**Background**

Children of eight and over want a toy robot that drives about, seems to walk, answers back and can play-fight. We need a remote-controlled, programmable floor robot with a dart launcher on one arm and a shield on the other. Our existing 2.4 GHz handset commands it and isn't part of this work. We build toys on our own moulding, decorating and assembly lines, with a tool room; regular suppliers cover die castings, pressings, headed and turned metal, springs, textiles, circuit boards, motors and batteries. We plan 100,000 robots a year.

**Goals**

- It drives and turns on hard floors at 0.15 m/s or more, and stays upright on an 8° ramp.
- It looks as if it walks: each foot gets at least 25 mm ahead of the other, and the arms swing along.
- A child can raise either arm at any time, aim at least 90° forward, and break nothing.
- It has animated eyes, sound, touch sensing on the head and a lit button on the body.
- It plays for at least 30 minutes on a charge.
- Factory cost is at most US$12, without handset and packing.

**Constraints**

- Standing with arms down and attachments on, it fits a box 330 mm high, 290 mm wide and 120 mm deep.
- Mass is at most 650 g.
- It runs from a rechargeable 3.7 V supply, charged through USB-C. The battery can be reached only with a tool.
- A child may hold the body and shove both feet together with 80 N, forward or back. Nothing in the legs may break.
- It meets EN 71-1 and EN 62115. The dart gets at most 0.08 J, its tip stays on under a 90 N pull, and the launcher must not shoot nails, sticks or pencils.
- It is used indoors, on dry floors.

---

**1. What the floor and the child ask**

I estimate 540 g, or 5.3 N. An 8° ramp pulls back with 5.3 × sin 8° = 0.74 N, or 0.37 N per foot. The hard case is the child: 80 N on both feet is 40 N per boot, at the end of a leg.

**2. Feet that roll**

True walking means standing on one foot at a time, with the weight shifted at each step. That takes more actuators and tips more easily on a ramp. I hide wheels in the boots instead: a 28 mm drive wheel at the heel and a roller at the toe, 64 mm apart, with 84 mm between the drive wheels. The boots are then about 92 mm long, inside the 120 mm box.

The drive axle lies 21 mm behind the hip. With the centre of mass about 130 mm up and near the hip's plane, an 8° ramp moves its plumb line 130 × tan 8° = 18 mm, so it stays ahead of the wheels. A skid under each heel, 1.4 mm off the floor, catches the robot if it rocks back.

**3. Two motors for wheels, legs and arms**

A motor at each hip and shoulder would add four gearboxes, and the cost aim rules that out. Instead, the two wheels run at different speeds. The foot that gets ahead takes its leg along.

- The thigh is 55 mm long between pivots and swings ±15°, so one foot leads by 2 × 55 × sin 15° = 28 mm.
- A parallel link, 12 mm behind the hip and knee pivots, keeps the sole level.
- A link from a crank on each hip rocks the shoulder. Its pins lie on opposite sides of the two axes, so the arm swings against its leg. Arms of 14.1 mm at the hip and 8.5 mm at the shoulder turn 15° into about 26°.

**4. Holding the body up between two free hips**

With both hips free, the body would fold forward. A rocker in the pelvis takes a ball from each hip crank, so one leg can only swing forward as the other swings back. Two springs centre it. Full stride takes about 0.6 N at each wheel.

In the child's shove, both legs push the rocker the same way. Each ball sees 40 N × 55/11 = 200 N, and the pivot 400 N. The fork's prongs are 4.8 mm wide at the root and 3.4 mm thick. At full swing they reach 207 N × 3.4 mm / 13.1 mm³ = 54 MPa; acetal yields near 65 MPa. The neck under each crank's ball is the weak spot: 200 N × 3 mm / 10.6 mm³ = 57 MPa with the legs upright. At full swing the turned fork also pushes it sideways with 54 N, and one corner sees about 80 MPa. Before release the neck must be made thicker, yet clear the turned fork, and the legs must take 80 N in full swing, forward and back. The model still has the thinner neck. Both legs hang on one 5 mm axle of bolt steel.

**5. Gearing the foot**

On the ramp in full stride a wheel needs (0.37 + 0.6) N × 14 mm = 14 N mm. A 130-size motor gives 2.2 N mm stalled and 7,100 rpm free at 3.7 V.

- Two stages of 34 to 10 teeth give 11.6 to 1 and about 20 N mm stalled. The motor would work at 70 % of stall, so this loses.
- Three stages give 39.3 to 1. At 72 % efficiency that is 62 N mm stalled and 180 rpm free. At 14 N mm the wheel still turns at about 140 rpm, or 0.20 m/s.

One moulding holds motor, gear shafts, wheel axle and toe roller, so one tool sets most of the centre distances. The wheel axle's other end runs in the lid, beside its gear. The motor's pinion and the axle gear are acetal and the step gears nylon. Both step gears come from one tool, so the middle mesh is nylon on nylon and relies on grease.

The toe rollers have soft tyres, so that the toes don't skid sideways in a stride.

**6. Arms that give way**

The arm link is 2 × 4.4 mm acetal, 54.5 mm long. It buckles at π² × 2600 × 2.9 / 54.5² = 25 N. With a rigid shoulder, a child would bend it at once. So a sprung toothed clutch sits between crank and arm. I estimate that it slips at 0.16 N m, which puts up to 21 N in the link. Even if its centre were 80 mm out, an arm of 60 g would need under 0.05 N m, so the clutch holds it where it is aimed while the feet stand still; in a stride it swings with its crank. Stops allow 115° forward and 55° back.

The elbow and the attachments' pegs turn against squeezed O-rings. Launcher and shield plug into the forearm, and the launcher lies along it to keep the robot narrow.

**7. A launcher meant to accept only its dart**

The spring pushes with 5.7 N cocked and 0.7 N after its 15 mm stroke: 3.2 N × 15 mm = 0.048 J. A catch that held the plunger would be simpler, but then anything in the barrel could be shot. Here the catch drops into a neck in the dart and can't hold the plunger's 2 mm rod. Without that neck nothing stays cocked. A cross-shaped key in the barrel also turns away pencils. But a nail up to 2.1 mm thick passes the key, and the spring throws it out if a child pushes it in and lets go. Key or plunger must change so that only the dart can press the spring.

**8. Power, boards and leads**

A 500 mAh lithium polymer cell lies in the back, under a cover with two captive screws. A resettable fuse holds 0.75 A. The two motors draw 1 A stalled, so the controller stops them after a second of stall.

Four boards serve control, eyes, body button and charging. The handset's receiver belongs on the main board; its radio link is to be tested. The eyes' 24 LEDs shine through light guides, and a copper foil under the crest senses touch. Head leads pass through the hollow neck. Each motor's two wires lie in an open notch at the hip and run down inside thigh and knee with slack.

**9. Making**

- **Shells, trim, pelvis, gear cases:** injection-moulded ABS. At 100,000 a year the tools pay. Most shell walls are 1.6 mm, with 1.5° draft on walls and 0.6° on ribs. Torso and forearms split through their bearings, so that journals are trapped as the halves close.
- **Cranks, rocker, links, wheels, catch:** moulded acetal. **Step gears and clutch dogs:** moulded nylon.
- **Visor, chest windows, button lens:** moulded PC. **Light guides:** acrylic.
- **Dart:** PP stem with a TPE cup moulded over its head.
- **Metal:** knurled drive axles, a grooved hip axle, headed roller pins, a cut wire rod, wound springs, stamped foil.
- **Bought:** motors, cell, speaker, O-rings, dowel pins, E-clips, 2.3 mm tapping screws.

**10. Assembly and service**

1. Load motor, shafts and gears into each case, close it, then fit wheel and roller.
2. Build each leg from its inner halves outward.
3. Close each shoulder on upper arm, cap and shaft; add spring, dog, crank and link.
4. Lay cranks, axle and rod in the hip plate; fit cap, rocker and springs.
5. Join the arms, push on the legs, fit E-clips and hip discs.
6. Add back and head, plug in the leads, then close the chest.
7. Fit cell and cover, close the forearms, plug on shield and launcher.

For service, the chest comes off first and gives access to the plugs. A hip disc snaps out to free its leg's clip.

**11. Check against the brief**

| Target | Verdict |
|---|---|
| 0.15 m/s | 0.20 m/s worked out on the ramp; to be tested. Turning isn't shown: the wheels' push must be worked out against the toe tyres' sideways grip |
| 8° ramp | 18 mm of 21 mm used, on an estimated centre of mass; to be tested |
| Foot lead 25 mm | 28 mm by the joints' travel; to be tested, as it relies on the toe tyres' grip |
| Aim 90° forward | Met for the arm, 115°; the barrel points 17.5° outward unless elbow and peg are turned too |
| Arms forced by hand | To be tested: 21 N in a link that buckles at 25 N; the strength of the stops' lugs and ribs is still to be worked out |
| Eyes, sound, touch, lit button | All fitted; touch through the crest to be tested |
| 30 minutes | 500 mAh / 0.75 A = 40 minutes; to be tested |
| US$12 | Not costed, which must be done before release; served by two motors for all powered motion, one tool for the step gears and mostly one size of screw |
| Box 330 × 290 × 120 mm | Met, about 301 × 258 × 92 mm |
| 650 g | 540 g estimated; to be weighed |
| 3.7 V, USB-C, tool for battery | Met: one 3.7 V cell, a USB-C socket, two screws in the cover |
| 80 N shove | Not met as modelled: in full swing a corner of each crank's neck passes acetal's yield; to be tested with the thicker neck |
| Dart energy 0.08 J | Met, 0.048 J stored; pushed 1.5 mm past the catch, (6.2 + 0.7) / 2 N × 16.5 mm = 0.057 J |
| Tip under 90 N | To be tested; at most 22 MPa in the stem, at the catch's neck, but 90 N / 9.9 mm² = 9 MPa on the soft cup behind the stem's head, so its grade and bond must be settled |
| Own dart only | Not met for thin nails until key or plunger changes; otherwise by the catch's geometry; to be tested |
| EN 71-1, EN 62115 | To be tested |

Trade-offs I accept: the legs have no overload release, so the rocker and cranks must take the shove themselves; that stays open until the cranks' necks are thicker. Moves are timed, with no encoder, so programmed paths drift. The feet have no seals.

design.py (build123d, millimetres) builds the pieces and their assembly, and ends with product, the parts list, where each made piece names the folder of its shop programs. Its other words: bodies: what moves as one, the first standing still; joins: how the copies of a body hold; joints: a tree, each at 0 in the pose drawn; stops: copies that meet at the end of a range; loops: pins that close a linkage; couples: gears, screws, belts and cables; followers: pushed along until they touch; rolls: how it runs on the floor; springs: their two ends; cables: drawn only; order: each copy with the way it comes from, and how far; show: about six seconds of the product at work; along: threaded on before the wire is fixed; yearly: how many are made in a year; spec: the ratings, loads, sizes and flows of such a product; drives: what moves each axis. Part 1 of 4:

FILE: design.py
import math
from bisect import bisect
from functools import cache
from itertools import accumulate
from typing import NamedTuple

from build123d import *


class View(NamedTuple):
    """Axes to draw in: u and v on the paper, w out of it, which is the way a mould opens."""
    u: tuple
    v: tuple
    w: tuple
    origin: tuple = (0, 0, 0)

    def __call__(self, u, v, w):
        return Vector(*(o + a * u + b * v + c * w for a, b, c, o in zip(*self)))

    def at(self, u=0, v=0, w=0):
        return self._replace(origin=tuple(self(u, v, w)))


FRONT, BACK = View((1, 0, 0), (0, 0, 1), (0, -1, 0)), View((1, 0, 0), (0, 0, 1), (0, 1, 0))
OUTER, INNER = View((0, 1, 0), (0, 0, 1), (1, 0, 0)), View((0, 1, 0), (0, 0, 1), (-1, 0, 0))
UP, DOWN = View((1, 0, 0), (0, 1, 0), (0, 0, 1)), View((1, 0, 0), (0, 1, 0), (0, 0, -1))
CENTRE = (0, 0)


def sin(degrees):
    return math.sin(math.radians(degrees))


def cos(degrees):
    return math.cos(math.radians(degrees))


def tan(degrees):
    return math.tan(math.radians(degrees))


def polar(r, degrees, centre=CENTRE):
    return centre[0] + r * cos(degrees), centre[1] + r * sin(degrees)


def leaning(degrees, origin=(0, 0, 0)):
    """A view along an axis in the XZ plane that leans from +z toward +x."""
    return View((cos(degrees), 0, -sin(degrees)), (0, 1, 0), (sin(degrees), 0, cos(degrees)), origin)


def flipped(points):
    return [(-p[0], *p[1:]) for p in points]


def pairs(points):
    return [*points, *flipped([p for p in points if p[0]])]


def pairs_of(x):
    return x, -x


def both(half):
    """The whole of a symmetric outline."""
    return [*half, *flipped([p for p in half if p[0]])[::-1]]


def rect(u0, u1, v0, v1):
    return [(u0, v0), (u1, v0), (u1, v1), (u0, v1)]


# Where the links stand. The robot looks toward -y, and its left is +x.
HEAD_Z, SHOULDER_Z, HIP_Z, KNEE_Z = 248, 185, 126, 71
SHOULDER_X, THIGH_X, BOOT_X = 44, 40, 42
ARM_POSE = 7.5
STRIDE = 15  # swing of each hip

# Mouldings
WALL, THIN, RIB = 1.6, 1.4, 1.2
DRAFT, RIB_DRAFT, SHUT_OFF = 1.5, 0.6, 3  # of walls, of ribs, and where steel shuts on steel
FILLET, ROOT_FILLET = 0.8, 0.5  # inside corners between walls, and at the roots of ribs and bosses
LIP = 0.6  # the land that blunts an edge where a face runs out on a steep skin
GAP = 0.15  # round a trapped piece
VESTIGE = 0.5  # more room where a gate leaves its mark
RUN = 0.3  # play of a moulded journal, on its diameter
TIGHT, SHAFT_TIGHT, CASE_TIGHT = 0.06, 0.04, 0.02  # of a pressed peg, of a steel shaft in plastic, and of a gear shaft in its thin ABS boss
PEG, LAND, CEMENT = 3, 2.9, 0.06  # a peg of the trim, its straight length, and its play for solvent cement
PAST = 0.6  # a form runs on this far beyond its parting
THROUGH = "through"  # marks a point that an outline passes smoothly; a number in its place is a corner radius

# Tapping screws 2.3, and their bosses
SCREW_D, SCREW_HEAD, PILOT, CLEAR = 2.3, 4.4, 1.84, 2.5
BOSS, WELL, SPIGOT, SEAT = 4.6, 4.9, 1, 2.5  # a boss enters the foot of the well opposite; the head lies SEAT above the seam
WASHER_HEAD, WIDE_HEAD = 6.5, 8  # heads with a washer
BOARD_T = 1.6

# Head, about the ears' axis. Rows: z, half width, depth to the front, to the back, fullness
SKULL = [(-44, 14, 22, 16, 2.3), (-43, 19.5, 25.5, 20, 2.3), (-36, 30.5, 29, 26, 2.3), (-27, 37.3, 30.5, 30.5, 2.6), (-18, 40, 31, 33, 2.9), (0, 40, 31.5, 34, 3), (17, 40, 30, 32, 2.9), (26, 39, 26.5, 28, 2.7), (31.5, 35.3, 21, 23, 2.5), (35, 28, 14, 16, 2.4), (37, 16, 7, 8, 2.3)]
BAND_Z = 16  # the raised band over the crown. Rows: y, half width, height above BAND_Z
BAND = [(y, -half, half, high, 2.8) for y, half, high in [(-31.8, 23, 5), (-31, 26, 9), (-29, 28, 14.5), (-25.5, 29.3, 20.3), (-21, 30.2, 25), (-15, 31, 28.8), (-8, 31.6, 31.1), (0, 32, 32), (8, 31.6, 31.1), (15, 30.8, 28.8), (21, 29.4, 24.5), (25, 27, 19), (27.5, 23, 13), (28.6, 18, 7)]]
WINDOW = both([(0, 19, THROUGH), (18.9, 17.3), (24.1, 19.6), (29.4, 14.6), (32.3, -2, THROUGH), (31.6, -9.3), (28.4, -14.8, THROUGH), (24.5, -17.8), (19.6, -17.8), (15.5, -22.6), (0, -24.3, THROUGH)])
RIDGE = both([(0, 23, THROUGH), (19.4, 21.4), (27.1, 23.8), (37.8, 14.6), (37.8, -2, THROUGH), (37.8, -11), (37.7, -15.5, THROUGH), (37.4, -20), (23, -24), (17, -28.5), (0, -30, THROUGH)])
RIDGE_Y = [33, 31.3, 28, 20, 23.3, 22.6, 21.4, 19.6, 29.8, 31.4, 33]  # how far each point of the face's frame stands forward
JAW = both([(19.5, -24.5), (12.4, -43.6)])
CHEEK = ((25.3, -28.5), (20.4, -38))
CHEEK_RIBS, CHEEK_STRAP = 5, [(28.2, -25.2), (23.8, -25.8), (17.9, -39.6), (21.6, -39.3)]
CHEEK_PANEL, TEMPLE = [(37.7, -22.6), (28.8, -26.2), (22.9, -38.4), (36, -36)], [(37.4, 15.6), (35.6, 26.3), (32.2, 29.3), (28.4, 27.5), (28, 22.4)]
CHEEK_Y = 15  # the sunk cheek ends in a square step, this far before the seam
VISOR_Y, VISOR_R, VISOR_CROWN = 33, 64, 2.2  # the visor's nose, its radius in plan, and how far it falls back at brow and chin
VISOR_ROOM = both([(25, 15.5, 4), (30.6, 6, 10), (30.2, -9, 8), (24.5, -15.8, 3), (18, -16.3), (14.4, -21.3, 2)])
FACE_SCREWS, FACE_Y = pairs([(0, 24.5), (22, -24.5)]), 16  # visor, mask and eye board hang on these bosses
MASK_Y, MASK_R = 21, 5
EYE_X, EYE_Z, DOT_PITCH, DOT_D = 17, 1, 4.6, 3.3
DOTS = [((i - 1) * DOT_PITCH, (k - 1.5) * DOT_PITCH) for i in range(3) for k in range(4)]
EYE_BOARD = both([(4, 28), (8, 17), (28, 17), (28, -28.5)])
CHIN, CHIN_Y, CHIN_SEAT, CHIN_PEG = rect(-7.6, 7.6, -39, -26.6), 34.5, 27.5, (0, -35.5)
HELMET_SCREWS = pairs([(28.4, 24), (17, -35.5)])
NECK_D, NECK_END, NECK_FLANGE = 22, -57, 26  # the flange is square, so the head stays put
EAR_D, EAR_ROOT, EAR_X, EAR_TAB = 42.4, 34.6, 51.6, 24.3
EAR_LEDGE = (19.1, 20.7)  # the ledge behind a pod begins this far before the seam, and behind it
EAR_CAP_D, EAR_CAP_H, EAR_CAP_PEG = 31, 2.9, 6
FIN = [(-4.5, 19), (10.6, 42), (21, 42), (27.5, 29), (17.5, 8)]
FIN_FACE = [(2.5, 17), (11.5, 29.5), (19, 31.5), (26, 28.5), (17, 9.5)]
FIN_X, FIN_EDGE, FIN_T, FIN_WAY = 40.3, 4, 7.4, 55
FIN_PEG, FIN_ROOT = polar(14, FIN_WAY), (11, 2.8)  # the fin's tongue inside the pod
CREST_HALF, CREST_Z, CREST_PROUD = 20.6, 31.2, 1.2
CREST_STEPS = [(rect(-13, 13, -24.4, 15), 3), (rect(-8, 8, -17, 5), 5.2)]  # plan, and height over the band
CREST_RIVETS = pairs([(10.6, -21), (10.6, 11)])
CREST_TAB = 23.6
CREST_VENT = both([(12.8, -35), (12, -24.6, 1.5)])
FOIL, FOIL_R, FOIL_T, FOIL_Z = rect(-5, 5, -9, 2), 1, 0.3, 50.4
SPEAKER_D, SPEAKER_Y, SPEAKER_Z = 28, 26, -2
GRILLE = [(0, SPEAKER_Z), *(polar(4.6 * k, 360 * (i + k / 2 - 0.5) / (6 * k), (0, SPEAKER_Z)) for k in (1, 2) for i in range(6 * k))]

# Torso, about the hips' axis. Rows: z, half width, depth to the front, to the back, fullness
TRUNK = [(-20.3, 6, 8, 7, 2.2), (-19, 9.8, 12.5, 10.5, 2.2), (-17, 13.8, 16.3, 13.8, 2.3), (-13.5, 18.3, 20, 17, 2.5), (-4, 22.4, 24.5, 20.5, 2.8), (2, 26, 26.3, 22, 2.8), (11, 31.4, 28, 23.3, 2.7), (20, 36, 29, 24.3, 2.6), (25, 37, 29.6, 24.8, 2.6), (31, 41.8, 30.5, 25.3, 2.7), (41, 44.3, 32, 26, 2.8), (58, 42.3, 30.5, 26, 3), (69, 41, 24.3, 23, 3.1), (75, 39.8, 16, 17, 3), (77.7, 33, 11, 12, 2.8), (79, 24, 7, 8, 2.5)]
ARM_Z, NECK_Z = SHOULDER_Z - HIP_Z, HEAD_Z - HIP_Z + NECK_END
COLLAR_R, COLLAR_Z = 28, 70  # the saddle that the neck stands in
CROTCH = both([(3.5, 7), (7, 3.6), (8.2, -18)])
BELLY_PANELS = [[(32, 23), (25.3, 10.5), (19.5, 5), (19, 7), (24.3, 14.2), (20.9, 19.7), (22.9, 25)], [(18.8, -0.8), (16.4, 0.6), (13.4, -3.8), (9.5, -3.9), (9.5, -12.5), (13.4, -11.5)]]
FLANK = [(34.8, 24.6), (31.6, 16), (26.4, 5.8), (25, 6.2), (30.2, 16.4), (33.4, 24.6)]  # a bead down each side of the belly
FLANK_Y = 17  # its crest is flat, this far before the seam
HIP_LIP = both([(7.2, -11.3), (12.8, -7, THROUGH), (17.4, -1, THROUGH), (22.9, 7.7)])  # the back shell ends in a land along the hip plate
TORSO_SCREWS = pairs([(31.5, 71), (33, 34), (0, -15.2)])
CHEST = both([(0, 68.8, THROUGH), (9, 70.4, THROUGH), (15, 73.4, THROUGH), (21, 78.5), (42, 73.3), (48, 58), (48, 29.5), (36, 25.4), (25.5, 28.6, THROUGH), (19, 31.4), (16.5, 28.3)])
CHEST_EDGE, CHEST_PLAY = 9.5, 0.2  # the plate wraps round to this far before the seam
CHEST_SCREWS, CHEST_BOSS_Y = pairs([(0, 62), (21.5, 34)]), 22.5
STERNUM, BROW = rect(-6.7, 6.7, 46, 67.5), both([(5.6, 49.2), (15.6, 35.8), (17.2, 37), (6.8, 51.2)])
PANE = [(35, 69.4, 2), (38.8, 66.6, 2), (41.4, 44.8, 2), (36.2, 40, 2), (17.8, 50, 2), (21.2, 64.3, 2)]
PANE_AT, PANE_TURN, PANE_TILT, PANE_FLANGE, PANE_DOME, COMB = (29, -24.8, 54), 33, 4.5, 1, 3, 3
PANE_CROWN, PANE_R = (2, 0), 42  # the top of the dome, and its radius
FACET = View((cos(PANE_TURN), sin(PANE_TURN), 0), (-sin(PANE_TURN) * sin(PANE_TILT), cos(PANE_TURN) * sin(PANE_TILT), cos(PANE_TILT)), (sin(PANE_TURN) * cos(PANE_TILT), -cos(PANE_TURN) * cos(PANE_TILT), sin(PANE_TILT)), PANE_AT)
LENS, LENS_D, LENS_Y, LENS_SEAT, LENS_TRAVEL, BEZEL_D, BEZEL_Y = (0, 34.6), 17.2, 39, 33.8, 1, 27, 36
CHEST_BOARD, CHEST_BOARD_Y, CHEST_BOARD_SCREWS, TACT_H = (32, 12), 21, pairs([(12.6, LENS[1])]), 4.7  # the lens holds the switch 0.3 in, of its 1.3
MAIN_BOARD, MAIN_BOARD_AT, MAIN_BOARD_Y = (52, 27), (0, 33.5), 10.5  # in the back shell, with its sockets toward the open front
MAIN_BOARD_SCREWS = pairs([(22.4, MAIN_BOARD_AT[1])])
CHARGE_BOARD, CHARGE_BOARD_AT, CHARGE_BOARD_Y = (46, 15), (0, 22), 16
CHARGE_BOARD_SCREWS, USB_X, SWITCH_X, SWITCH_TRAVEL = pairs([(19.4, CHARGE_BOARD_AT[1])]), -10, 10, 2
CELL, CELL_Z, BAY_FLOOR, COVER_Y, FOAM_T = (37, 30, 5), 50, 18.9, 26, 3  # a 503035 pouch with its protection board
PAD, PAD_R = (28, 22), 2
BAY, PLUG_WINDOW = [(19.2, 65.5), (-19.2, 65.5), (-19.2, 34.7), (-12, 34.7), (-12, 31.5), (19.2, 31.5)], rect(-7, 7, 31.7, 45)  # the cell is unplugged through this window
COVER, COVER_SCREWS = rect(-26, 26, 30.3, 66.7), pairs([(22, 48.5)])
COVER_SCREW_L, COVER_WAIST, COVER_CLIP = 12, 6.8, (1.5, 4, 0.4)  # an E-clip DIN 6799 rides on each screw's waist and keeps it in the cover
JOURNAL_D, JOURNAL_X = 13, 39  # the shoulder's outer bearing, in the side wall; all journals are greased
HUB_D, HUB_END, BULKHEAD_X, BULKHEAD_Z = 7.4, 9, 10.4, 52.5  # its inner bearing: the crank's hub runs in a bulkhead, which also seats the neck's flange
ARM_RANGE, LUG_R, LUG_X = (-115, 55), (8.9, 11.6), 35.6  # an arm turns by hand until a lug on its journal meets a rib

# Hip plate, cranks, rocker and arm links
HIP_END, HIP_FRONT, HIP_BACK, HIP_TOP, HIP_DEEP, HIP_WALL = 24.6, -12.5, 16.5, 7.5, 11, 3.4  # depth and wall
HIP_SCREWS, LEAD_Y, LEAD_WAY = [(0, -8.8), (0, 6.7)], -8.6, 3.4  # a motor lead is laid from above into a notch that the cap leaves open
AXLE_D, SLEEVE_D, SLEEVE_FLAT, CRANK_X, CRANK_T = 5, 10, 8.2, 9, 3  # one steel axle carries both legs, and each crank is a sleeve on it
CLOSE = 0.1  # play of a moulded bore on a steel pin, and of the four pivots that hold the body upright
CLIP_GROOVE, CLIP_D, CLIP_T = 4, 9, 0.7  # E-clip DIN 6799
HIP_SEAT, SLEEVE_END, HIP_TIP = THIGH_X - 9, THIGH_X + 2.6, THIGH_X + 4  # where the sleeve's flats begin and end, and the room inside the thigh
LINK_Y, ROD_D, LINK_PIN = 12, 4, (3, 8)  # the parallel link hangs this far behind hip and knee, on a rod and on a dowel pin
ROD_L, ROD_CHAMFER = 2 * HIP_TIP - 0.4, 0.4
SLANT, HIP_ARM, LINK_X, LINK_T, PIVOT_D = 22.5, 14.1, 14.1, 2, 4.6
SHOULDER_ARM, LINK_LENGTH = ARM_Z * sin(SLANT) - HIP_ARM, ARM_Z * cos(SLANT)
HIP_PIN, SHOULDER_PIN = polar(HIP_ARM, 180 - SLANT), polar(SHOULDER_ARM, -SLANT, (0, ARM_Z))
FINGER, BALL_D, ROCKER_T, PRONG, TAIL_Y, TAIL_W = 11, 5, 3.4, 4.8, 12, 3
ROCKER_Z, ROCKER_PIVOT, PEDESTAL_D = FINGER - 1.4, 6.4, 8.2  # the rocker's underside, and what it turns on
ARM_SWING, ROCKER_SWING = 25.7, 15.2  # what a full stride gives
BALL_X = CRANK_X + CRANK_T / 2
CENTRING = {"wire": 0.5, "outer": 5, "active_coils": 8, "free_length": 17, "fitted_length": 12}  # they outweigh the body; 0.6 N at each wheel gives a full stride, and the toe rollers' tyres hold the heading up to 1 N

# Shoulder, about the point where its axis leaves the torso. Rows, outward from its inner face: along, bottom, top, half depth, fullness
SHOULDER = [(0.4, -17.5, 24, 17, 2.6), (1.2, -19.8, 25.5, 18.3, 2.6), (3, -21, 26.1, 19, 2.7), (9, -21.4, 24.7, 18.8, 2.8), (22, -19, 20, 17.8, 3.2), (31, -10, 15.2, 16, 3.4), (35, -2, 11.8, 13.3, 3.2), (36.2, 2, 10, 10.5, 3)]
SHOULDER_TILT, ARMPIT, ARMPIT_T = 4, leaning(126.5, (24, 0, -4.8)), 2.8
SHOULDER_WALL = 2.5  # inside of the wall that carries the journal
CAP_TILT, CAP_AT = 14, (17, 0, 13.4)
CAP = [(-16, -15.5, 15.5, 9.3, 2.6), (-14.6, -17, 17, 10.5, 2.6), (-10, -17.6, 17.6, 11.6, 2.7), (1, -17.6, 17.6, 12.2, 2.8), (9, -16.8, 16.8, 11.6, 2.9), (12, -15.6, 15.6, 10.6, 2.9), (13.2, -14, 14, 8.6, 2.9)]
CAP_PAD = rect(-6.4, 10.6, -14.6, 14.6)
CAP_TAB = 1.4
ELBOW, ELBOW_LEAN = (31, 0, -19), 40
ELBOW_D, ELBOW_RIB, ELBOW_FLANGE, ARM_PIN = 13, -5.1, -6.9, 20  # journal, its lower bearing and its flange; a screw boss crosses the link at ARM_PIN
RING_CORD = 1.5  # an O-ring, squeezed between that bearing and the flange, is the elbow's friction
UPPER_ARM = [(8, ELBOW_FLANGE - 1.5), (8, ELBOW_FLANGE - 0.04), (ELBOW_D / 2, ELBOW_FLANGE), (ELBOW_D / 2, 0.1), (10.6, 0.2), (10.8, 1.7), (9.4, 2.4), (9.1, 5.3), (7.8, 6.1), (7.8, 7.8), (9.6, 9), (10.9, 12), (11.5, 20), (8.9, 20.4), (8.8, 28)]  # radius, and height over the elbow
SHOULDER_SCREWS = [(10, 8.6), polar(ARM_PIN, 90 + ELBOW_LEAN, (ELBOW[0], ELBOW[2]))]
# The slip clutch, from the torso's middle plane
SQUARE, SHAFT_HEAD, DISC_D, DISC_X, DISC_T, DOG_T, TEETH, TOOTH_H = 6.4, SHOULDER_X + 2.9, 16, 18.6, 2.4, 3.6, 24, 0.5
JOURNAL_END, SHAFT_HEAD_D, SPINDLE_D = LUG_X, 11, 4.9
CLUTCH = {"wire": 1.4, "outer": 12.6, "active_coils": 3, "free_length": 12.9, "fitted_length": round(JOURNAL_END - DISC_X - DISC_T - TOOTH_H - DOG_T, 1)}  # a nylon dog on acetal, greased on teeth and square, slips at 0.16 N m; the dog is on its square before the spring bears, and the screw draws the stack down

# Forearm, about the elbow. Rows: z, inner edge, outer edge, half depth, fullness
FOREARM = [(-50.3, 16, 19.6, 4, 2.2), (-49, 14.8, 21.4, 7, 2.3), (-45, 12.6, 24.7, 11.3, 2.5), (-38, 9, 27.3, 14.3, 2.6), (-28, 3, 28, 15.5, 2.7), (-22, -2.5, 27.4, 15.7, 2.8), (-17, -7, 26.7, 15.7, 2.8), (-11, -8.4, 25.5, 15.5, 2.8), (-4, -9.2, 23.5, 15, 2.7), (5.6, -8, 19.9, 13.8, 2.6), (15, -5, 15.8, 12, 2.5)]
THUMB, THUMB_Y = [(-7, -17.8), (-10.2, -22.3), (-7.4, -29.9), (-5, -31.2), (9, -26.5), (9, -19)], 13
FINGERS, FINGERS_Y, KNUCKLE = [(-9.3, -33.4), (-6.2, -44.8), (-3.5, -50.2), (1, -50.9), (5.8, -48.4), (16.5, -44.6), (16, -27), (6, -27.6)], 12, (-1, -45.3)
CUFF, FINGER_CREASE = ((28, -14.2), (11.6, -20.5)), ((-5, -42.4), (1.4, -39.9))
GUARD = [(-1, 4), (2, -3), (7.5, -14), (10, -19.6), (6.6, -25.6), (10.8, -34), (12.4, -44), (12.4, -55), (35, -55), (35, 20), (-1, 20)]  # the raised plate on the outside of arm and hand
FOREARM_SCREWS, THUMB_RIB = [(13.5, -17), (4, -38.5)], ((-6, -15.6), (4.9, -27.6))  # the rib carries the wall on across the thumb's root
MOUNT, MOUNT_LEAN = (24.7, 0, -7.8), 17.5
MOUNT_D, MOUNT_DEEP, MOUNT_SOCKET = 6, 7.5, 5.4  # an attachment's peg
GRIP_BORE, GRIP_GROOVE, GRIP_AT = 5.5, 8.3, 3  # an O-ring in the socket grips the peg

# Shield, about its peg. Rows: along, half width and height of the rim, height of the edge, half width and height of the crown
SHIELD = [(-46.5, 4, -5.4, -3.6, 2.5, -3), (-42.5, 7.5, -6, -2.2, 4.5, -0.8), (-24.5, 12, -3.6, 2, 6, 5), (-21.5, 13.5, -3.3, 2.8, 8, 7.8), (-17.5, 16, -3.4, 2.4, 9, 8), (-8.5, 23.5, -7.4, -3, 10, 8.1), (10.5, 23, -6.6, -2.4, 10, 7.3), (21, 16.5, -1.6, 2, 9, 6.5), (23.5, 14.5, -2.6, 1.6, 8, 6.2), (31, 12.5, -3.6, 0.6, 6.5, 4.8), (36.5, 9.5, -4.3, -1.2, 5, 0)]

# Launcher, about its muzzle; the barrel runs up z. Rows: along, inner edge, outer edge, half depth, fullness
GUN_FRONT, GUN_BACK = View((-1, 0, 0), (0, 0, 1), (0, -1, 0)), View((-1, 0, 0), (0, 0, 1), (0, 1, 0))
GUN = [(28, -12.7, 12.6, 12.7, 2.1), (30.4, -14.8, 13.6, 13.4, 2.4), (37.5, -15.5, 17.3, 14.5, 2.6), (49, -16, 15, 14.3, 2.8), (60, -16.4, 12.6, 13.2, 2.9), (68, -16.5, 9.6, 11.4, 2.8), (70.3, -15.2, 8.2, 10.7, 2.8), (74, -5.8, 5.4, 9, 2.6), (78.5, -1.9, 2, 6, 2.4)]
GUN_PANEL = [(-1.5, 75), (1.1, 67.2), (-7.5, 57.5), (-14, 58.2), (-14, 68), (-5.4, 71.5)]
GUN_FACE, GUN_RAIL = [(-9.5, 31.5), (-12, 55), (-6.8, 55.5), (2.6, 66.4), (5.5, 58), (9, 38.5), (5.5, 31.5)], ((1.4, 75.5), (8.4, 54))
GUN_FIN, GUN_BAR = [(10.8, 60), (11.4, 86), (4.3, 93.6), (1.1, 91.5), (-5.8, 75.4), (-4, 71.5), (5, 71.5)], [(12, 49.5), (17.4, 50.3), (14.3, 64.4), (9, 66.5)]
GUN_FIN_PANEL = [(8.8, 66), (9.1, 85), (4, 90.5), (2.8, 89.7), (-3, 76), (-1, 72)]
MUZZLE = [(0, -0.7), (15.7, 0), (16.5, 0.8), (16.5, 9.8), (12.7, 10.1, ROOT_FILLET), (12.7, 15.3, ROOT_FILLET), (16.2, 15.6, 1.8), (16.2, 20.2, 1.8), (12.1, 20.5, ROOT_FILLET), (12, 29.5), (0, 29.5)]
MUZZLE_ROOM = [(0, 1), (14.9, 1.7, FILLET), (14.9, 8.1, FILLET), (11.1, 8.5), (10.4, 31, FILLET), (0, 31)]
GUN_SCREWS = [(10.6, 5), (-10.6, 5), (-10.2, 47), (-10.2, 62)]
GUN_PEG, GUN_OFFSET = 41, 17.2
CATCH_Z, CATCH_T, CATCH_TRAVEL, BUTTON_D, BUTTON_Y = 37, 2, 1.4, 6, 16.2
CATCH_FRONT, CATCH_BACK, CATCH_HALF, BUTTON_H, BUTTON_FLANGE = 7.6, 5.4, 6.3, 5, 7.6
STROKE, OVERRUN, COLLAR_D, STOP_Z = 15, 1.5, 8.4, 44
PUSH_D = 2  # the plunger's rod passes the shut catch, so only a dart keeps it cocked
MAIN_SPRING = {"wire": 0.5, "outer": 6.4, "active_coils": 9, "free_length": 28, "fitted_length": 11}  # 5.7 N cocked, 0.05 J
CATCH_SPRING = {"wire": 0.35, "outer": 4.2, "active_coils": 5, "free_length": 10, "fitted_length": 7}
SPRING_Z = STOP_Z + STROKE + THIN
DART_TIP, DART_LENGTH, STEM_D, CUP_D, CUP_H = -19, 60, 4, 10.5, 9
NOTCH_D, NOTCH_L = 2.4, 3  # the catch drops into this neck of the dart
VANE, VANE_Z, KEY_Z = 1.2, 21, 18  # behind VANE_Z the stem is a cross, and the barrel has a cross-shaped key at KEY_Z
CUP_HEAD, CUP_NECK = (4.4, 1.6), (2.6, 3.4)

# Thigh, about its hip. Rows: z, front, back, width outside the seam, inside it, fullness
THIGH = [(-50.2, -13.8, 16.4, 16.5, 12.9, 4), (-46, -14.1, 17, 17.8, 14.3, 3.8), (-39, -14.6, 18, 19, 16.6, 3.6), (-28, -15, 18.6, 18.8, 18.8, 3.5), (-18, -15, 19, 18.2, 20.2, 3.3), (-13, -15, 19, 17, 18.6, 3.3), (-4, -14.6, 18.8, 15.2, 14.8, 3.2), (2, -14, 18.4, 13.9, 12.9, 3), (11, -12, 15.4, 10.8, 7.9, 2.7), (16.2, -8.4, 10.6, 7.6, 5, 2.4), (18.4, -5, 6.6, 5, 3.4, 2.2), (19.2, -2.6, 4, 3, 2.2, 2.2)]
THIGH_LENGTH, KNEE_X = HIP_Z - KNEE_Z, BOOT_X - THIGH_X
TONGUE, TONGUE_HALF = [(-10.9, 6.5), (-10.9, -5.5, 6), (-3.5, -9.8, 6), (3, -6.2, 5), (6.2, -2, 5), (6.2, 6.5)], 9
THIGH_SCREWS = [(0, -29)]
THIGH_PLATE = both([(6.7, -2), (10.3, -15.4), (10.5, -26.8), (5.8, -30.4), (5.4, -44)])
PLATE_X, PLATE_Y, PLATE_ROOT, PLATE_TAB = -1, 17.6, 10.2, 3
HIP_DISC, HIP_DISC_Z = (9.5, 13), -1.5
HIP_DISC_FLOOR, HOOK_W, HOOK_T, HOOK_X, BARB = 5.6, 4, 1.3, 1.5, 0.45  # two hooks hold the disc; a blade in its seam frees one to reach the axle's clip
THIGH_STEPS = [[(-11.5, -27), (-2, -19.5), (13, -19.5), (13, -45), (-11.5, -45)], [(-9.8, -17), (13, -17), (12, -44.5), (-8.6, -44.5)]]  # a raised panel outside, and one inside
KNEE_PIN, KNEE_BARREL, KNEE_CAP_D, KNEE_CAP_BACK, KNEE_CAP_X = 7.4, 8.8, 18, 16.9, 20.2
LEG_LINK_T, LEG_LINK_W, GUIDE_D = 3.6, 5.4, 6.6  # a guide on the link's upper eye reaches out through the thigh's slot, and leads the hip rod in
CLIP_X = THIGH_X + HIP_DISC_FLOOR + CLOSE
AXLE_END = CLIP_X + CLIP_T + 1.4

# Shin and boot, about the floor under the knee. Rows: z, front, back, half width, fullness
SHIN = [(38.5, -15.8, 26.7, 20.4, 2.3), (47, -15.8, 26.2, 20.5, 2.3), (55, -15.2, 24, 20.6, 2.3), (62, -14.4, 20, 18.8, 2.5), (66.5, -14, 17.6, 17.4, 2.8)]
SHIN_END = 41.8
ANKLE, ANKLE_D, ANKLE_TILT, ANKLE_BACK, ANKLE_T = (7, 39), 36, 8.5, 20.3, 6.2
SHIN_SCREWS = [(0, KNEE_Z), (11.5, 38)]
BOOT = [(3.5, -44, 37, 27, 3.4), (10, -45.3, 38.3, 28.8, 3.4), (24, -46, 37.3, 28.2, 3.3), (30.5, -45.5, 36, 26.8, 3.1), (33.5, -41, 35, 26, 3), (38.5, -28, 33, 24.9, 2.7), (43, -23, 31, 23.8, 2.5), (47.5, -21, 29, 22.9, 2.3), (55, -18.6, 26.4, 22.7, 2.3), (63, -16.2, 22, 20.8, 2.5)]
BOOT_TOP = [(-12.4, 47.3), (45, 47.3), (45, 70), (-17.5, 70), (-17.5, 63), (-12.4, 55.3)]
ANKLE_MOUTH = rect(ANKLE[0] - 16.8, ANKLE[0] + 16.8, 44, 52)  # the notch for the ankle disc ends square at the rim
TOE_RIM, INSTEP = [(-55, 3.7), (-35.4, 3.7), (-36.6, 20), (-39.4, 27), (-42, 32.3), (-55, 32.3)], [(-36, 37.6), (-24.6, 37.6), (-19.4, 42), (-15, 51), (-14, 62.8), (-36, 62.8)]
BOOT_CHEEK, BOOT_BAR = [(32, -37, 24, 24.5, 2.8), (38.5, -27.4, 22, 24.2, 3.3), (43, -22.8, 20, 23.2, 3.4), (46.8, -20.8, 19, 22.2, 3.3)], ((-4, 17.4), (20, 17.4))  # the swelling beside the tongue, and a bar under the ankle
BOOT_SCREWS, BOOT_LIPS = [(-16.4, 49.6), (-29.6, 32.8)], (162, 112)  # and the way that the skin falls at each well
INSTEP_PLAN = [(z, -29.5, 34, 25.1, 2.75) for z in (30, 70)]  # the tongue stands within this plan, so its foot is a square step
TOE = [(34, [(20.2, 3.5), (19.6, 23, 7), (13, 29.7, 6)]), (44, [(20, 3.6), (19.4, 22.9, 7), (12.9, 29.5, 6)]), (51.5, [(18.7, 3.8), (16.4, 18.8, 5), (10.6, 22.8, 4)]), (54, [(17.8, 4), (14.5, 17.4, 4), (9.6, 20.4, 3)])]
TOE_TAB = rect(-23, 23, 13, 19)
TOE_RIBS = (16, TOE_TAB[0][1] - GAP - RIB / 2)  # each tab lies in a slot of the upper rib, and stands on the lower one
HEEL, HEEL_HALF = [(34.4, 4.5), (35.8, 1.4, 0.8), (38.2, 1.4, 0.8), (37.2, 6)], 5  # a skid that touches at 5 degrees of lean, and keeps the robot up on a slope of 10

# Foot drive: motor, three spur stages, wheel and toe roller
WHEEL_D, WHEEL_W, WHEEL_HUB, RIM_D, TYRE_STRETCH = 28, 10, 2.5, 24, 0.6
TYRE_AT, TYRE_W, BEAD_W, BEAD_H = 1, 8.6, 2, 0.7  # a bead round the rim lies in a groove in the tyre, and keeps it on both ways
WHEEL = (21, WHEEL_D / 2)
MODULE, PINION_Z, GEAR_Z, SHIFT, BACKLASH, FACE = 0.5, 10, 34, 0.4, 0.06, 2.6
MESH, CLIMB = MODULE * (PINION_Z + GEAR_Z) / 2 - CLOSE / 2, 141  # the teeth push the gears apart by their play
SECOND = polar(MESH, CLIMB, WHEEL)
FIRST = polar(MESH, 180, SECOND)
MOTOR, V_RIB_ANGLE = polar(MESH, 180, FIRST), 50
SHAFT_D, MOTOR_D, MOTOR_FLATS, MOTOR_L = 2, 20, 15, 25  # a 130 can
CASE_X, CASE_FLOOR, LID_X, LEVEL = 5.5, 6.9, 17.3, 3.2
GEAR_SHAFT_L, GEAR_SHAFTS = 12, [(FIRST, CASE_FLOOR - 3), (SECOND, CASE_FLOOR - 0.6)]  # each is pressed into the case down to this floor; gears and bores are greased
SPACER_D = 3.8  # the bosses under the gears and the axle gear's hub, which the teeth of the wheel before them must pass
CHAMBER = [(30.4, 4.6, 9), (30.4, 19.5, 9), (18, 30.4, 9), (-17.8, 31.7, 6), (-17.8, 10.1, 6), (8.5, 11.9, 3), (13, 4.6, 6)]
LID_SCREWS, CASE_POSTS = [(-20.2, 22.4), (21.3, 31)], [((0.8, 8.4), 19.5), ((28, 29.6), 15.5)]  # each post with its half length
ROLLER, ROLLER_W, ROLLER_CORE = (-43, 6), 19, 8.8  # its tyre keeps the toe from skidding sideways in a stride
FORK, FORK_X, FORK_T = [(-18, 27), (-18, 14.5), (ROLLER[0] - 0.8, ROLLER[1] - 3.8, 3.2), (ROLLER[0] - 5.2, ROLLER[1] + 2.6, 3.2)], ROLLER_W / 2 + 0.2, 2.4
GEAR_GATES, GATE_GROOVE = (4, 3, 1.6), (2.6, 0.6)  # radius, number and width of the axle gear's pin gates; width and depth of their groove in the lid
ROLLER_PIN_D, PIN_HEAD, PIN_CHAMFER = 3, (5, 1), 0.2
AXLE, ROLLER_PIN_L = (-WHEEL_W / 2 - WHEEL_HUB, LID_X + 1.3), 2 * (FORK_X + FORK_T) + 0.8  # the axle's two ends

# Tools: where the parting follows the skin across a window, and single pin gates (place, width)
HELMET_FLUSH, TORSO_FLUSH = rect(-50, 50, CREST_Z - 1.2, 70), rect(-50, 50, -HIP_DEEP - 1, HIP_TOP + 1)
SHOULDER_FLUSH, THIGH_FLUSH, BOOT_FLUSH = rect(-50, 50, 8, 50), rect(-30, -12, -46, 0), rect(-70, 45, 7.5, 45.5)
COVER_GATE, CHIN_GATE = ((0, COVER_Y, CELL_Z - 14.5), 1.4), ((CHIN_PEG[0], LAND + 0.3 - CHIN_SEAT, CHIN_PEG[1]), 1)  # over the bay, and on the peg's tip
HOOK_GATE = {s: ((s * (HOOK_X - 2), 0, HIP_DISC_Z - HIP_DISC[1] + 0.6), 0.8) for s in (1, -1)}  # on the tip of a hip disc's lower hook

# Bought units
TACT, USB, SLIDE = (6, 6, 3.6), (9, 3.2, 8), (8.6, 3.7, 3.5)
SPEAKER_H = 5
# Where the leads plug in: x and height on each board, about its middle
MAIN_PLUGS = {"left motor": (21.8, -9.8), "right motor": (-21.8, -9.8), "power": (0.5, -10), "chest": (10.4, -10), "eyes": (-6.7, 10), "speaker": (1.8, 10), "touch": (9.3, 10)}
EYE_PLUG, CHEST_PLUG, CELL_PLUG, FEED_PADS = (0, -17), (0, 0), (0, 6.8), [(15.4 - 2.6 * k, -5.6) for k in range(3)]
PLUG_H, POWER_PLUG_H, WIRE = (3, 6.3), (5.8, 8), 0.9  # mouth of a JST SH or PH socket, and back of its plug; 28 AWG wire


def strip(a, b, width):
    """The outline of a bar from a to b."""
    du, dv = ((q - p) * width / 2 / math.dist(a, b) for p, q in zip(a, b))
    return [(a[0] + dv, a[1] - du), (b[0] + dv, b[1] - du), (b[0] - dv, b[1] + du), (a[0] - dv, a[1] + du)]


def oblong(a, b, width):
    """A bar with round ends about a and b."""
    du, dv = ((q - p) * width / 2 / math.dist(a, b) for p, q in zip(a, b))
    return [(*p, width / 2) for p in strip((a[0] - du, a[1] - dv), (b[0] + du, b[1] + dv), width)]


def grown(points, by, r=0):
    """An outline moved outward; corners without a radius of their own take r."""
    n, out = len(points), []
    turn = math.copysign(1, sum(p[0] * q[1] - p[1] * q[0] for p, q in zip(points, [*points[1:], points[0]])))
    for i, p in enumerate(points):
        a, b = ((Vector(*y[:2]) - Vector(*x[:2])).normalized() for x, y in ((points[i - 1], p), (p, points[(i + 1) % n])))
        step = Vector(a.Y + b.Y, -a.X - b.X) * (turn * by / max(1 + a.dot(b), 0.4))
        mark = p[2] if len(p) > 2 else r
        if mark and mark != THROUGH:
            mark = max(mark + by * math.copysign(1, turn * a.cross(b).Z), 0.2)
        out.append((p[0] + step.X, p[1] + step.Y, mark))
    return out


def loop(spots, marks):
    """A closed wire of lines, corner arcs and splines."""
    n, edges, ends = len(spots), [], {}
    corners = [i for i in range(n) if marks[i] != THROUGH]
    for i in corners:
        ends[i] = (spots[i], spots[i])
        if marks[i] and THROUGH not in (marks[i - 1], marks[(i + 1) % n]):
            a, b = spots[i - 1] - spots[i], spots[(i + 1) % n] - spots[i]
            back = min(marks[i] / tan(a.get_angle(b) / 2), 0.49 * a.length, 0.49 * b.length)
            ends[i] = (spots[i] + a.normalized() * back, spots[i] + b.normalized() * back)
    for i, j in zip(corners, [*corners[1:], corners[0] + n]):
        if ends[i][0] != ends[i][1]:
            edges.append(Edge.make_tangent_arc(ends[i][0], spots[i] - spots[i - 1], ends[i][1]))
        run = [ends[i][1], *(spots[k % n] for k in range(i + 1, j)), ends[j % n][0]]
        edges.append(Edge.make_line(*run) if len(run) == 2 else Edge.make_spline(run))
    return Wire(edges)


def ring(view, points, w, grow=0, r=0):
    """An outline at height w, which may be a list, or a function of u and v."""
    points = grown(points, grow, r)
    heights = [w(*p[:2]) for p in points] if callable(w) else w if isinstance(w, list) else [w] * len(points)
    return loop([view(p[0], p[1], h) for p, h in zip(points, heights)], [p[2] for p in points])


def mound(view, points, levels, r=0):
    """A solid through one outline at several (height, growth)."""
    return Solid.make_loft([ring(view, points, w, grow, r) for w, grow in levels], ruled=True)


def prism(view, points, w0, w1, draft=0.0, r=0, grow=0):
    """An outline extruded from w0 to w1, growing by its draft on the way."""
    if not draft:
        return Solid.extrude(Face(ring(view, points, w0, grow, r)), view(0, 0, w1) - view(0, 0, w0))
    return mound(view, points, [(w0, grow), (w1, grow + abs(w1 - w0) * tan(draft))], r)


def rib(view, a, b, w0, w1=45, thick=RIB):
    return prism(view, strip(a, b, thick), w0, w1, RIB_DRAFT)


def turned(view, at, profile):
    """A profile of (radius, height) revolved about w."""
    spots = [view(*polar(p[0], 37, at), p[1]) for p in profile]
    return Solid.revolve(Face(loop(spots, [p[2] if len(p) > 2 else 0 for p in profile])), 360, Axis(view(*at, 0), view.w))


def post(view, at, d, w0, w1, draft=0.0):
    """A pin of diameter d at w0, growing by its draft toward w1."""
    return turned(view, at, [(0, w0), (d / 2, w0), (d / 2 + abs(w1 - w0) * tan(draft), w1), (0, w1)])


def peg(view, at, d, w0, w1, lead=0.3):
    """A pin with a lead-in at its tip w1."""
    return turned(view, at, [(0, w0), (d / 2, w0), (d / 2, w1 - math.copysign(lead, w1 - w0)), (d / 2 - lead, w1), (0, w1)])


def landed(view, at, d, w0, w1, draft=RIB_DRAFT):
    """A pin or bore that is straight where it grips, from w0, and has draft from there to w1."""
    step = w0 + math.copysign(LAND, w1 - w0)
    return turned(view, at, [(0, w0), (d / 2, w0), (d / 2, step), (d / 2 + abs(w1 - step) * tan(draft), w1), (0, w1)])


def below(view, w=0, reach=150):
    """All that lies behind the parting."""
    return prism(view, rect(-reach, reach, -reach, reach), w - reach, w)


def evened(rows, count):
    """Rows at even steps, on curves that pass through the given ones and never overshoot them."""
    steps = [math.hypot(b[0] - a[0], max(abs(q - p) for p, q in zip(a[1:4], b[1:4]))) for a, b in zip(rows, rows[1:])]
    rates = [[(q - p) / h for p, q in zip(a, b)] for a, b, h in zip(rows, rows[1:], steps)]
    slopes = [rates[0], *([2 * p * q / (p + q) if p * q > 0 else 0 for p, q in zip(a, b)] for a, b in zip(rates, rates[1:])), rates[-1]]
    run, out = [0, *accumulate(steps)], []
    for i in range(count):
        s = i * run[-1] / (count - 1)
        k = min(bisect(run, s), len(steps)) - 1
        t, h = (s - run[k]) / steps[k], steps[k]
        out.append(tuple((1 + 2 * t) * (1 - t) ** 2 * a + t * (1 - t) ** 2 * h * p + t * t * (3 - 2 * t) * b + t * t * (t - 1) * h * q for a, b, p, q in zip(rows[k], rows[k + 1], slopes[k], slopes[k + 1])))
    return out


def inset(rows, wall):
    """The rows of the body that lies one wall inside (or, if negative, outside) the given one."""
    fine, out = evened(rows, 800), []
    v0, v1, inward = rows[0][0], rows[-1][0], min if wall > 0 else max
    for row in [*fine[:-10:10], fine[-1]]:
        v = v0 + wall + (row[0] - v0) * (1 - 2 * wall / (v1 - v0))
        near = [(r, math.copysign(math.sqrt(max(wall ** 2 - (r[0] - v) ** 2, 0)), wall)) for r in fine if abs(r[0] - v) <= abs(wall) + 1e-6]
        out.append((v, -inward(-r[1] - d for r, d in near), inward(r[2] - d for r, d in near), max(inward(r[3] - d for r, d in near), 0.3), row[4]))
    return out


def quarter(half, high, n, lean):
    """Control points (from the middle, up) of one side of a section. n: 2 is an ellipse, 4 nearly square."""
    k = (2 ** (-1 / n) - 0.5) / 0.375
    side = half - min(lean * (high + PAST) * k, 0.2 * half)
    return [(half, -PAST), (side, k * (high + PAST) - PAST), (k * side, high), (0, high)]


def hull(view, rows, wall=0.0, count=22):
    """Half a sculpted body, through rows (v, u0, u1, height, n), with draft all round; with wall, the room inside it."""
    rows, sections = evened(inset(rows, wall) if wall else rows, count), []
    for i, (v, u0, u1, high, n) in enumerate(rows):
        a, b = rows[max(i - 1, 0)], rows[min(i + 1, count - 1)]
        steep = min(math.hypot(1, max(abs(b[1] - a[1]), abs(b[2] - a[2])) / (b[0] - a[0])), 3)
        tilt = tan(DRAFT) * (1 - 2 * (v - rows[0][0]) / (rows[-1][0] - rows[0][0]))
        left, right = ([view((u0 + u1) / 2 + way * u, v + tilt * w, w) for u, w in quarter((u1 - u0) / 2, high, n, tan(DRAFT) * steep)] for way in (-1, 1))
        sections.append(Wire([Edge.make_bezier(*left), Edge.make_bezier(*right[::-1]), Edge.make_line(right[0], left[0])]))
    return Solid.make_loft(sections)


def relief(rows, lift=0.0):
    """The height of a hull over each (u, v), plus lift."""
    fine = evened(rows, 300)

    def height(u, v):
        _, u0, u1, high, n = min(fine, key=lambda r: abs(r[0] - v))
        p = quarter((u1 - u0) / 2, high, n, tan(DRAFT))
        curve = [[sum(c * q[k] for c, q in zip(((1 - t) ** 3, 3 * t * (1 - t) ** 2, 3 * t * t * (1 - t), t ** 3), p)) for k in (0, 1)] for t in (i / 200 for i in range(201))]
        return min(curve, key=lambda c: abs(c[0] - abs(u - (u0 + u1) / 2)))[1] + lift
    return height


def centred(rows, side):
    """Rows (v, half width, front, back, n) as those of the front (0) or back (1) half."""
    return [(r[0], -r[1], r[1], r[2 + side], r[4]) for r in rows]


def sided(rows, side):
    """Rows (v, front, back, outer, inner, n) as those of the outer (0) or inner (1) half."""
    return [(*r[:3], r[3 + side], r[5]) for r in rows]


def join(*solids):
    add(list(solids), clean=False)


def cut(*solids):
    add(list(solids), clean=False, mode=Mode.SUBTRACT)


def common(a, b):
    with BuildPart() as part:
        join(a)
        add(b, clean=False, mode=Mode.INTERSECT)
    return part.part


def less(a, *others):
    with BuildPart() as part:
        join(a)
        cut(*others)
    return part.part


def rounded(core, view, r=FILLET, foot=0, least=0):
    """A part of the core with its corners beyond the foot rounded; they are the moulding's inside corners.
    Pockets of less than the least volume take a quarter of the wall."""
    with BuildPart() as part:
        for cell in core.solids():
            sides = {}
            for face in cell.faces():
                for edge in face.edges():
                    sides.setdefault(edge, []).append(face.normal_at(edge @ 0.5))
            corners = [edge for edge, (a, *b) in sides.items() if b and a.get_angle(b[0]) > 30 and (edge @ 0.5 - view(0, 0, foot)).dot(Vector(view.w)) > 0 and not cell.is_inside(edge @ 0.5 + (a - b[0]) * 0.05)]
            join(cell.fillet(r if cell.volume > least else WALL / 4, corners))
    return part.part


def rooted(core, *features):
    """The core less ribs and bosses that stand free on its skin, each with a rounded root."""
    for feature in features:
        skin, core = core.shell(), less(core, feature)
        core = core.fillet(ROOT_FILLET, [edge for edge in core.edges() if feature.distance_to(edge @ 0.5) < 0.01 and skin.distance_to(edge @ 0.5) < 0.01])
    return core


def shut_off(view, outline, *plugs):
    """Steel that plugs openings in the seam, with its ends leaning where they shut on the cavity."""
    return [common(plug, prism(view, outline, -1, 35, -SHUT_OFF)) for plug in plugs]


def blunted(view, body, at, way):
    """A land along the thin lip of a screw's well, toward the way that the body's skin falls."""
    r, sections = WELL / 2 + 0.15, []
    for angle in range(-75, 76, 15):
        plumb = Axis(view(*polar(r + LIP * cos(1.4 * angle), way + angle, at), 0), view.w)
        floor = max(point.dot(plumb.direction) for point, _ in body.find_intersection_points(plumb))
        rise = (angle / 75) ** 2  # the land tilts and runs out at its ends
        sections.append(Wire.make_polygon([view(*polar(r + out * LIP, way + angle, at), floor + w) for out, w in ((-1, -rise), (2, 2 * rise), (2, 5), (-1, 5))]))
    return Solid.make_loft(sections)


def wells(view, spots, seat=SEAT):
    """Sunk seats for the screws' heads."""
    return [post(view, p, WELL, seat, 45, RIB_DRAFT) for p in spots]


def well_walls(view, spots, foot=0):
    return [post(view, p, WELL + 2 * RIB, foot, 45, RIB_DRAFT) for p in spots]


def well_holes(view, spots, foot=0):
    """The socket for the boss opposite, and the screw's hole."""
    return [turned(view.at(w=foot), p, [(0, -1), (WELL / 2 + 0.3, -1), (WELL / 2 + 0.3, 0), (WELL / 2 - 0.05, 0.35), (WELL / 2 - 0.05, SPIGOT), (CLEAR / 2, SPIGOT), (CLEAR / 2, SEAT + 0.5), (0, SEAT + 0.5)]) for p in spots]


def bosses(view, spots, tip=-SPIGOT, root=45):
    return [post(view, p, BOSS, tip, root, RIB_DRAFT) for p in spots]


def spigots(view, spots):
    """Stock for the bosses' tips beyond the parting."""
    return [post(view, p, BOSS + 0.6, -SPIGOT - 0.5, 0.5) for p in spots]


def pilots(view, spots, tip=-SPIGOT, floor=7):
    """Holes for tapping screws, with a lead-in; floor may be a function of u and v."""
    out = []
    for p in spots:
        end = min(floor(*p), tip + 15) if callable(floor) else floor
        way = math.copysign(1, end - tip)
        out.append(turned(view, p, [(0, tip - way * 0.2), (PILOT / 2 + 0.5, tip - way * 0.2), (PILOT / 2, tip + way * 0.3), (PILOT / 2 - abs(end - tip) * tan(RIB_DRAFT), end), (0, end)]))
    return out


def moulded(form, hollow, view, slides=()):
    """A moulding: its outer form, less what the core and the side cores (solid, way out) take from it.
    Without a hollow, it is parted through its middle."""
    with BuildPart() as piece:
        join(form.part)
        if hollow:
            cut(hollow.part)
        if slides:
            cut(*(core for core, _ in slides))
    part = Part(piece.solids())
    part.tooling = (form.part, hollow and hollow.part, view.w, list(slides))
    return part

def mirrored(piece):
    """The same moulding for the right side."""
    form, hollow, pull, slides = piece.tooling
    with BuildPart() as other:
        join(piece.mirror(Plane.YZ))
    part = Part(other.solids())
    part.tooling = (form.mirror(Plane.YZ), hollow.mirror(Plane.YZ), flipped([pull])[0], [(core.mirror(Plane.YZ), flipped([way])[0]) for core, way in slides])
    return part


def visor_face(u, v):
    return VISOR_Y - VISOR_R + math.sqrt(VISOR_R ** 2 - u ** 2) - VISOR_CROWN * ((v + 3) / 22) ** 2


def visor_barrel(wall=0.0):
    r = VISOR_R - wall
    return turned(UP, (0, VISOR_R - VISOR_Y), [(0, -36), (r - 2.25 * VISOR_CROWN, -36), (r, -3, THROUGH), (r - 2.25 * VISOR_CROWN, 30), (0, 30)])


@cache
def band(wall=0.0):
    return hull(UP.at(w=BAND_Z), BAND, wall)


def crest_plan(grow=0.0):
    return grown([(CREST_HALF, 0), (CREST_HALF - 0.6, 40), (0.6 - CREST_HALF, 40), (-CREST_HALF, 0), (0.6 - CREST_HALF, -40), (CREST_HALF - 0.6, -40)], grow)


def helmet_form(view, rows):
    join(hull(view, rows), band())
    join(post(UP, CENTRE, NECK_D, NECK_END + 1, SKULL[0][0] + 1), prism(view, rect(-NECK_FLANGE / 2, NECK_FLANGE / 2, NECK_END, NECK_END + 2), -PAST, NECK_FLANGE / 2, -RIB_DRAFT))


def helmet_room(view, rows, *standing):
    join(rooted(hull(view, rows, WALL), *standing), *shut_off(view, rect(-45, 45, BAND_Z - PAST - 1, 60), band(WALL)), below(view))
    cut(*(rib(view, (way * x, z), (way * 45, z), 0) for way in (1, -1) for x, z in ((HELMET_SCREWS[0][0] + 1.6, EAR_TAB - 1.3), (EAR_ROOT - 1.8, 1.3 - EAR_TAB))))
    cut(*(rib(view, (x, CREST_Z - 1.6), (x, 50), 0) for x in (CREST_TAB - 1.6, 1.6 - CREST_TAB)))


def helmet_openings(view, ledge):
    """Ways for the neck's leads, the ear pods and the crest, and the notches that take their tabs."""
    ears = less(post(OUTER, CENTRE, EAR_D + 2 * GAP, -50, 50), prism(view, rect(GAP - EAR_ROOT, EAR_ROOT - GAP, -30, 30), ledge, 30))
    join(*shut_off(view, rect(-45, 45, NECK_END - 1.5, 30), post(UP, CENTRE, NECK_D - 2 * WALL, NECK_END - 2, SKULL[0][0] + WALL + 1), less(ears, prism(view, rect(-28, 28, -30, 30), -30, 30))))
    join(*(prism(side, rect(-3, 3, -EAR_TAB, EAR_TAB), EAR_ROOT - GAP, EAR_ROOT + THIN + GAP, grow=GAP) for side in (OUTER, INNER)))
    join(prism(view, rect(-CREST_HALF, CREST_HALF, CREST_Z - 0.6, 60), 0, 40, -0.85, grow=GAP), prism(view, rect(-CREST_TAB, CREST_TAB, CREST_Z, CREST_Z + THIN), -1, 3 + GAP, grow=GAP))


@cache
def make_helmet_front():
    rows = centred(SKULL, 0)
    skin, ridge = relief(rows), [*RIDGE_Y, *RIDGE_Y[-2:0:-1]]
    with BuildPart() as form:
        helmet_form(FRONT, rows)
        # sunk cheeks, the frame round the face, the jaw, the temples and the ribbed cheek straps
        cut(*(less(prism(FRONT, outline, CHEEK_Y, 40, DRAFT, r=0.8, grow=0.3), hull(FRONT, rows, 0.4)) for outline in (CHEEK_PANEL, flipped(CHEEK_PANEL))))
        join(*(common(hull(FRONT, rows, -0.6), prism(FRONT, outline, 3, 40, -DRAFT)) for panel in (CHEEK_STRAP, TEMPLE) for outline in (panel, flipped(panel))))
        foot = [min(skin(*p[:2]) - 1.2, w - 2) for p, w in zip(grown(RIDGE, 1.1), ridge)]
        join(Solid.make_loft([ring(FRONT, RIDGE, 4, 1.1), ring(FRONT, RIDGE, foot, 1.1), ring(FRONT, RIDGE, ridge), ring(FRONT, WINDOW, [max(ridge)] * len(WINDOW), -0.5)], ruled=True))
        join(common(hull(FRONT, rows, -1), prism(FRONT, JAW, 15, 40, -DRAFT)))
        for x, z in pairs([tuple(a + (b - a) * k / (CHEEK_RIBS - 1) for a, b in zip(*CHEEK)) for k in range(CHEEK_RIBS)]):
            join(prism(FRONT, oblong((x - 0.9, z), (x + 0.9, z), 1.5), skin(x, z) + 1, skin(abs(x) + 1.7, z - 0.8) - 1.5, DRAFT))
        # the bevelled window, and the chin block's seat
        edge = lambda u, v: max(visor_face(u, v) + 0.3, skin(u, v) - 1)
        crown = [w + 0.5 for w in ridge]
        cut(Solid.make_loft([ring(FRONT, RIDGE, 45), ring(FRONT, RIDGE, crown), ring(FRONT, RIDGE, crown, -0.9), ring(FRONT, WINDOW, edge, GAP), ring(FRONT, WINDOW, FACE_Y - 2, GAP)], ruled=True))
        cut(prism(FRONT, CHIN, CHIN_SEAT, 40, DRAFT, r=1.5, grow=GAP))
        join(*spigots(FRONT, HELMET_SCREWS))
    with BuildPart() as hollow:
        helmet_room(FRONT, rows)
        cut(*bosses(FRONT, HELMET_SCREWS), *bosses(FRONT, FACE_SCREWS, FACE_Y), prism(FRONT, CHIN, CHIN_SEAT - WALL, 40, DRAFT, r=1.5, grow=WALL))
        cut(post(FRONT, CHIN_PEG, PEG + 2 * RIB, CHIN_SEAT - LAND, 40, RIB_DRAFT))
        helmet_openings(FRONT, EAR_LEDGE[0])
        join(*pilots(FRONT, HELMET_SCREWS, floor=relief(rows, -3.5)), *pilots(FRONT, FACE_SCREWS, FACE_Y, FACE_Y + 6.6), post(FRONT, CHIN_PEG, PEG, CHIN_SEAT - 5, CHIN_SEAT + 1))
    return moulded(form, hollow, FRONT)


@cache
def make_helmet_back():
    rows = centred(SKULL, 1)
    with BuildPart() as form:
        helmet_form(BACK, rows)
        cut(*wells(BACK, HELMET_SCREWS), *(post(BACK, p, 2, SPEAKER_Y + 2, 40) for p in GRILLE))
    with BuildPart() as hollow:
        r, y = SPEAKER_D / 2 + 0.1, SPEAKER_Y
        upper, lower = ([p for p in HELMET_SCREWS if way * p[1] > 0] for way in (1, -1))
        helmet_room(BACK, rows, post(BACK, (0, SPEAKER_Z), 2 * (r + RIB), y - 2, 40, RIB_DRAFT), *well_walls(BACK, lower))
        join(common(hull(BACK, rows, WALL), turned(BACK, (0, SPEAKER_Z), [(0, y - 3), (r, y - 3), (r, y), (r - 1.2, y), (r - 1.5, 40), (0, 40)])))  # the speaker's seat
        cut(*well_walls(BACK, upper))
        helmet_openings(BACK, EAR_LEDGE[1])
        join(*well_holes(BACK, HELMET_SCREWS))
    return moulded(form, hollow, BACK)


def face_ears(w0, w1):
    return [prism(FRONT, oblong((0.8 * x, 0.55 * z), (x, z), 6.4), w0, w1) for x, z in FACE_SCREWS]


@cache
def make_visor():
    rim = FACE_Y - THIN
    with BuildPart() as form:
        join(common(prism(FRONT, WINDOW, rim - PAST, 40, -RIB_DRAFT), visor_barrel()), *face_ears(rim - PAST, FACE_Y))
    with BuildPart() as hollow:
        join(below(FRONT, rim), rounded(common(prism(FRONT, VISOR_ROOM, rim - 1, 40, -RIB_DRAFT), visor_barrel(THIN)), FRONT, foot=rim - 0.5))
        join(*(post(FRONT, p, CLEAR, rim - 1, FACE_Y + 1) for p in FACE_SCREWS))
    return moulded(form, hollow, FRONT)


@cache
def make_eye_mask():
    rim, outline = FACE_Y - 2 * THIN, grown([(x, z, *(max(r, MASK_R) for r in mark)) for x, z, *mark in VISOR_ROOM], -GAP - ROOT_FILLET)
    with BuildPart() as form:
        join(rounded(prism(FRONT, outline, rim - 0.3, MASK_Y, -DRAFT), FRONT, FILLET + THIN, MASK_Y - 0.1), prism(FRONT, WINDOW, rim - PAST, rim + THIN))
        flange = next(face for face in form.faces() if face.inner_wires())
        fillet(flange.inner_wires()[0].edges(), ROOT_FILLET)
        join(*face_ears(rim - 1, rim + THIN))
    with BuildPart() as hollow:
        join(below(FRONT, rim), rounded(prism(FRONT, outline, rim - 1, MASK_Y - THIN, -DRAFT, grow=-THIN), FRONT, FILLET, MASK_Y - THIN - 0.1))
        join(*(post(FRONT, p, CLEAR, rim - 1, FACE_Y) for p in FACE_SCREWS))
        join(*(post(FRONT, (way * EYE_X + x, EYE_Z + z), DOT_D, rim, MASK_Y + 1) for way in (1, -1) for x, z in DOTS))
    return moulded(form, hollow, FRONT)


@cache
def make_light_guide():
    """Twelve studs on a plate, each over its own LED; they are pressed into the mask."""
    with BuildPart() as form:
        join(prism(UP, rect(-7, 7, -9.3, 9.3), -6, 0, r=1), *(peg(UP, p, DOT_D + TIGHT, -1, THIN + 1.2, 0.2) for p in DOTS))
    with BuildPart() as hollow:
        join(below(UP, -RIB))
        cut(*(post(UP, p, 2.6, -4.6, 0, DRAFT) for p in DOTS))
    return moulded(form, hollow, UP)


@cache
def make_chin_block():
    with BuildPart() as form:
        join(mound(FRONT, CHIN, [(CHIN_SEAT - 6, 0.1), (CHIN_Y - 2.2, -0.1), (CHIN_Y - 1.2, -1)], r=1.5))
        join(mound(FRONT, rect(-6.8, 6.8, -31.8, -27.2), [(CHIN_Y - 2.5, 0), (CHIN_Y - 0.7, -0.1), (CHIN_Y, -0.8)], r=1.2))
        cut(post(FRONT, (0, -33.6), 2, CHIN_Y - 1.8, CHIN_Y), prism(FRONT, oblong((-4.6, -29.8), (4.6, -29.8), 0.9), CHIN_Y - 0.4, CHIN_Y + 1))
    with BuildPart() as hollow:
        join(below(FRONT, CHIN_SEAT), prism(FRONT, CHIN, CHIN_SEAT - 1, CHIN_Y - 2.8, -DRAFT, r=1.5, grow=-RIB))
        cut(peg(FRONT, CHIN_PEG, PEG - CEMENT, CHIN_SEAT + 0.1, CHIN_SEAT - LAND - 0.3), post(FRONT, CHIN_PEG, PEG + 0.6, CHIN_SEAT, CHIN_Y, RIB_DRAFT))
    return moulded(form, hollow, FRONT)
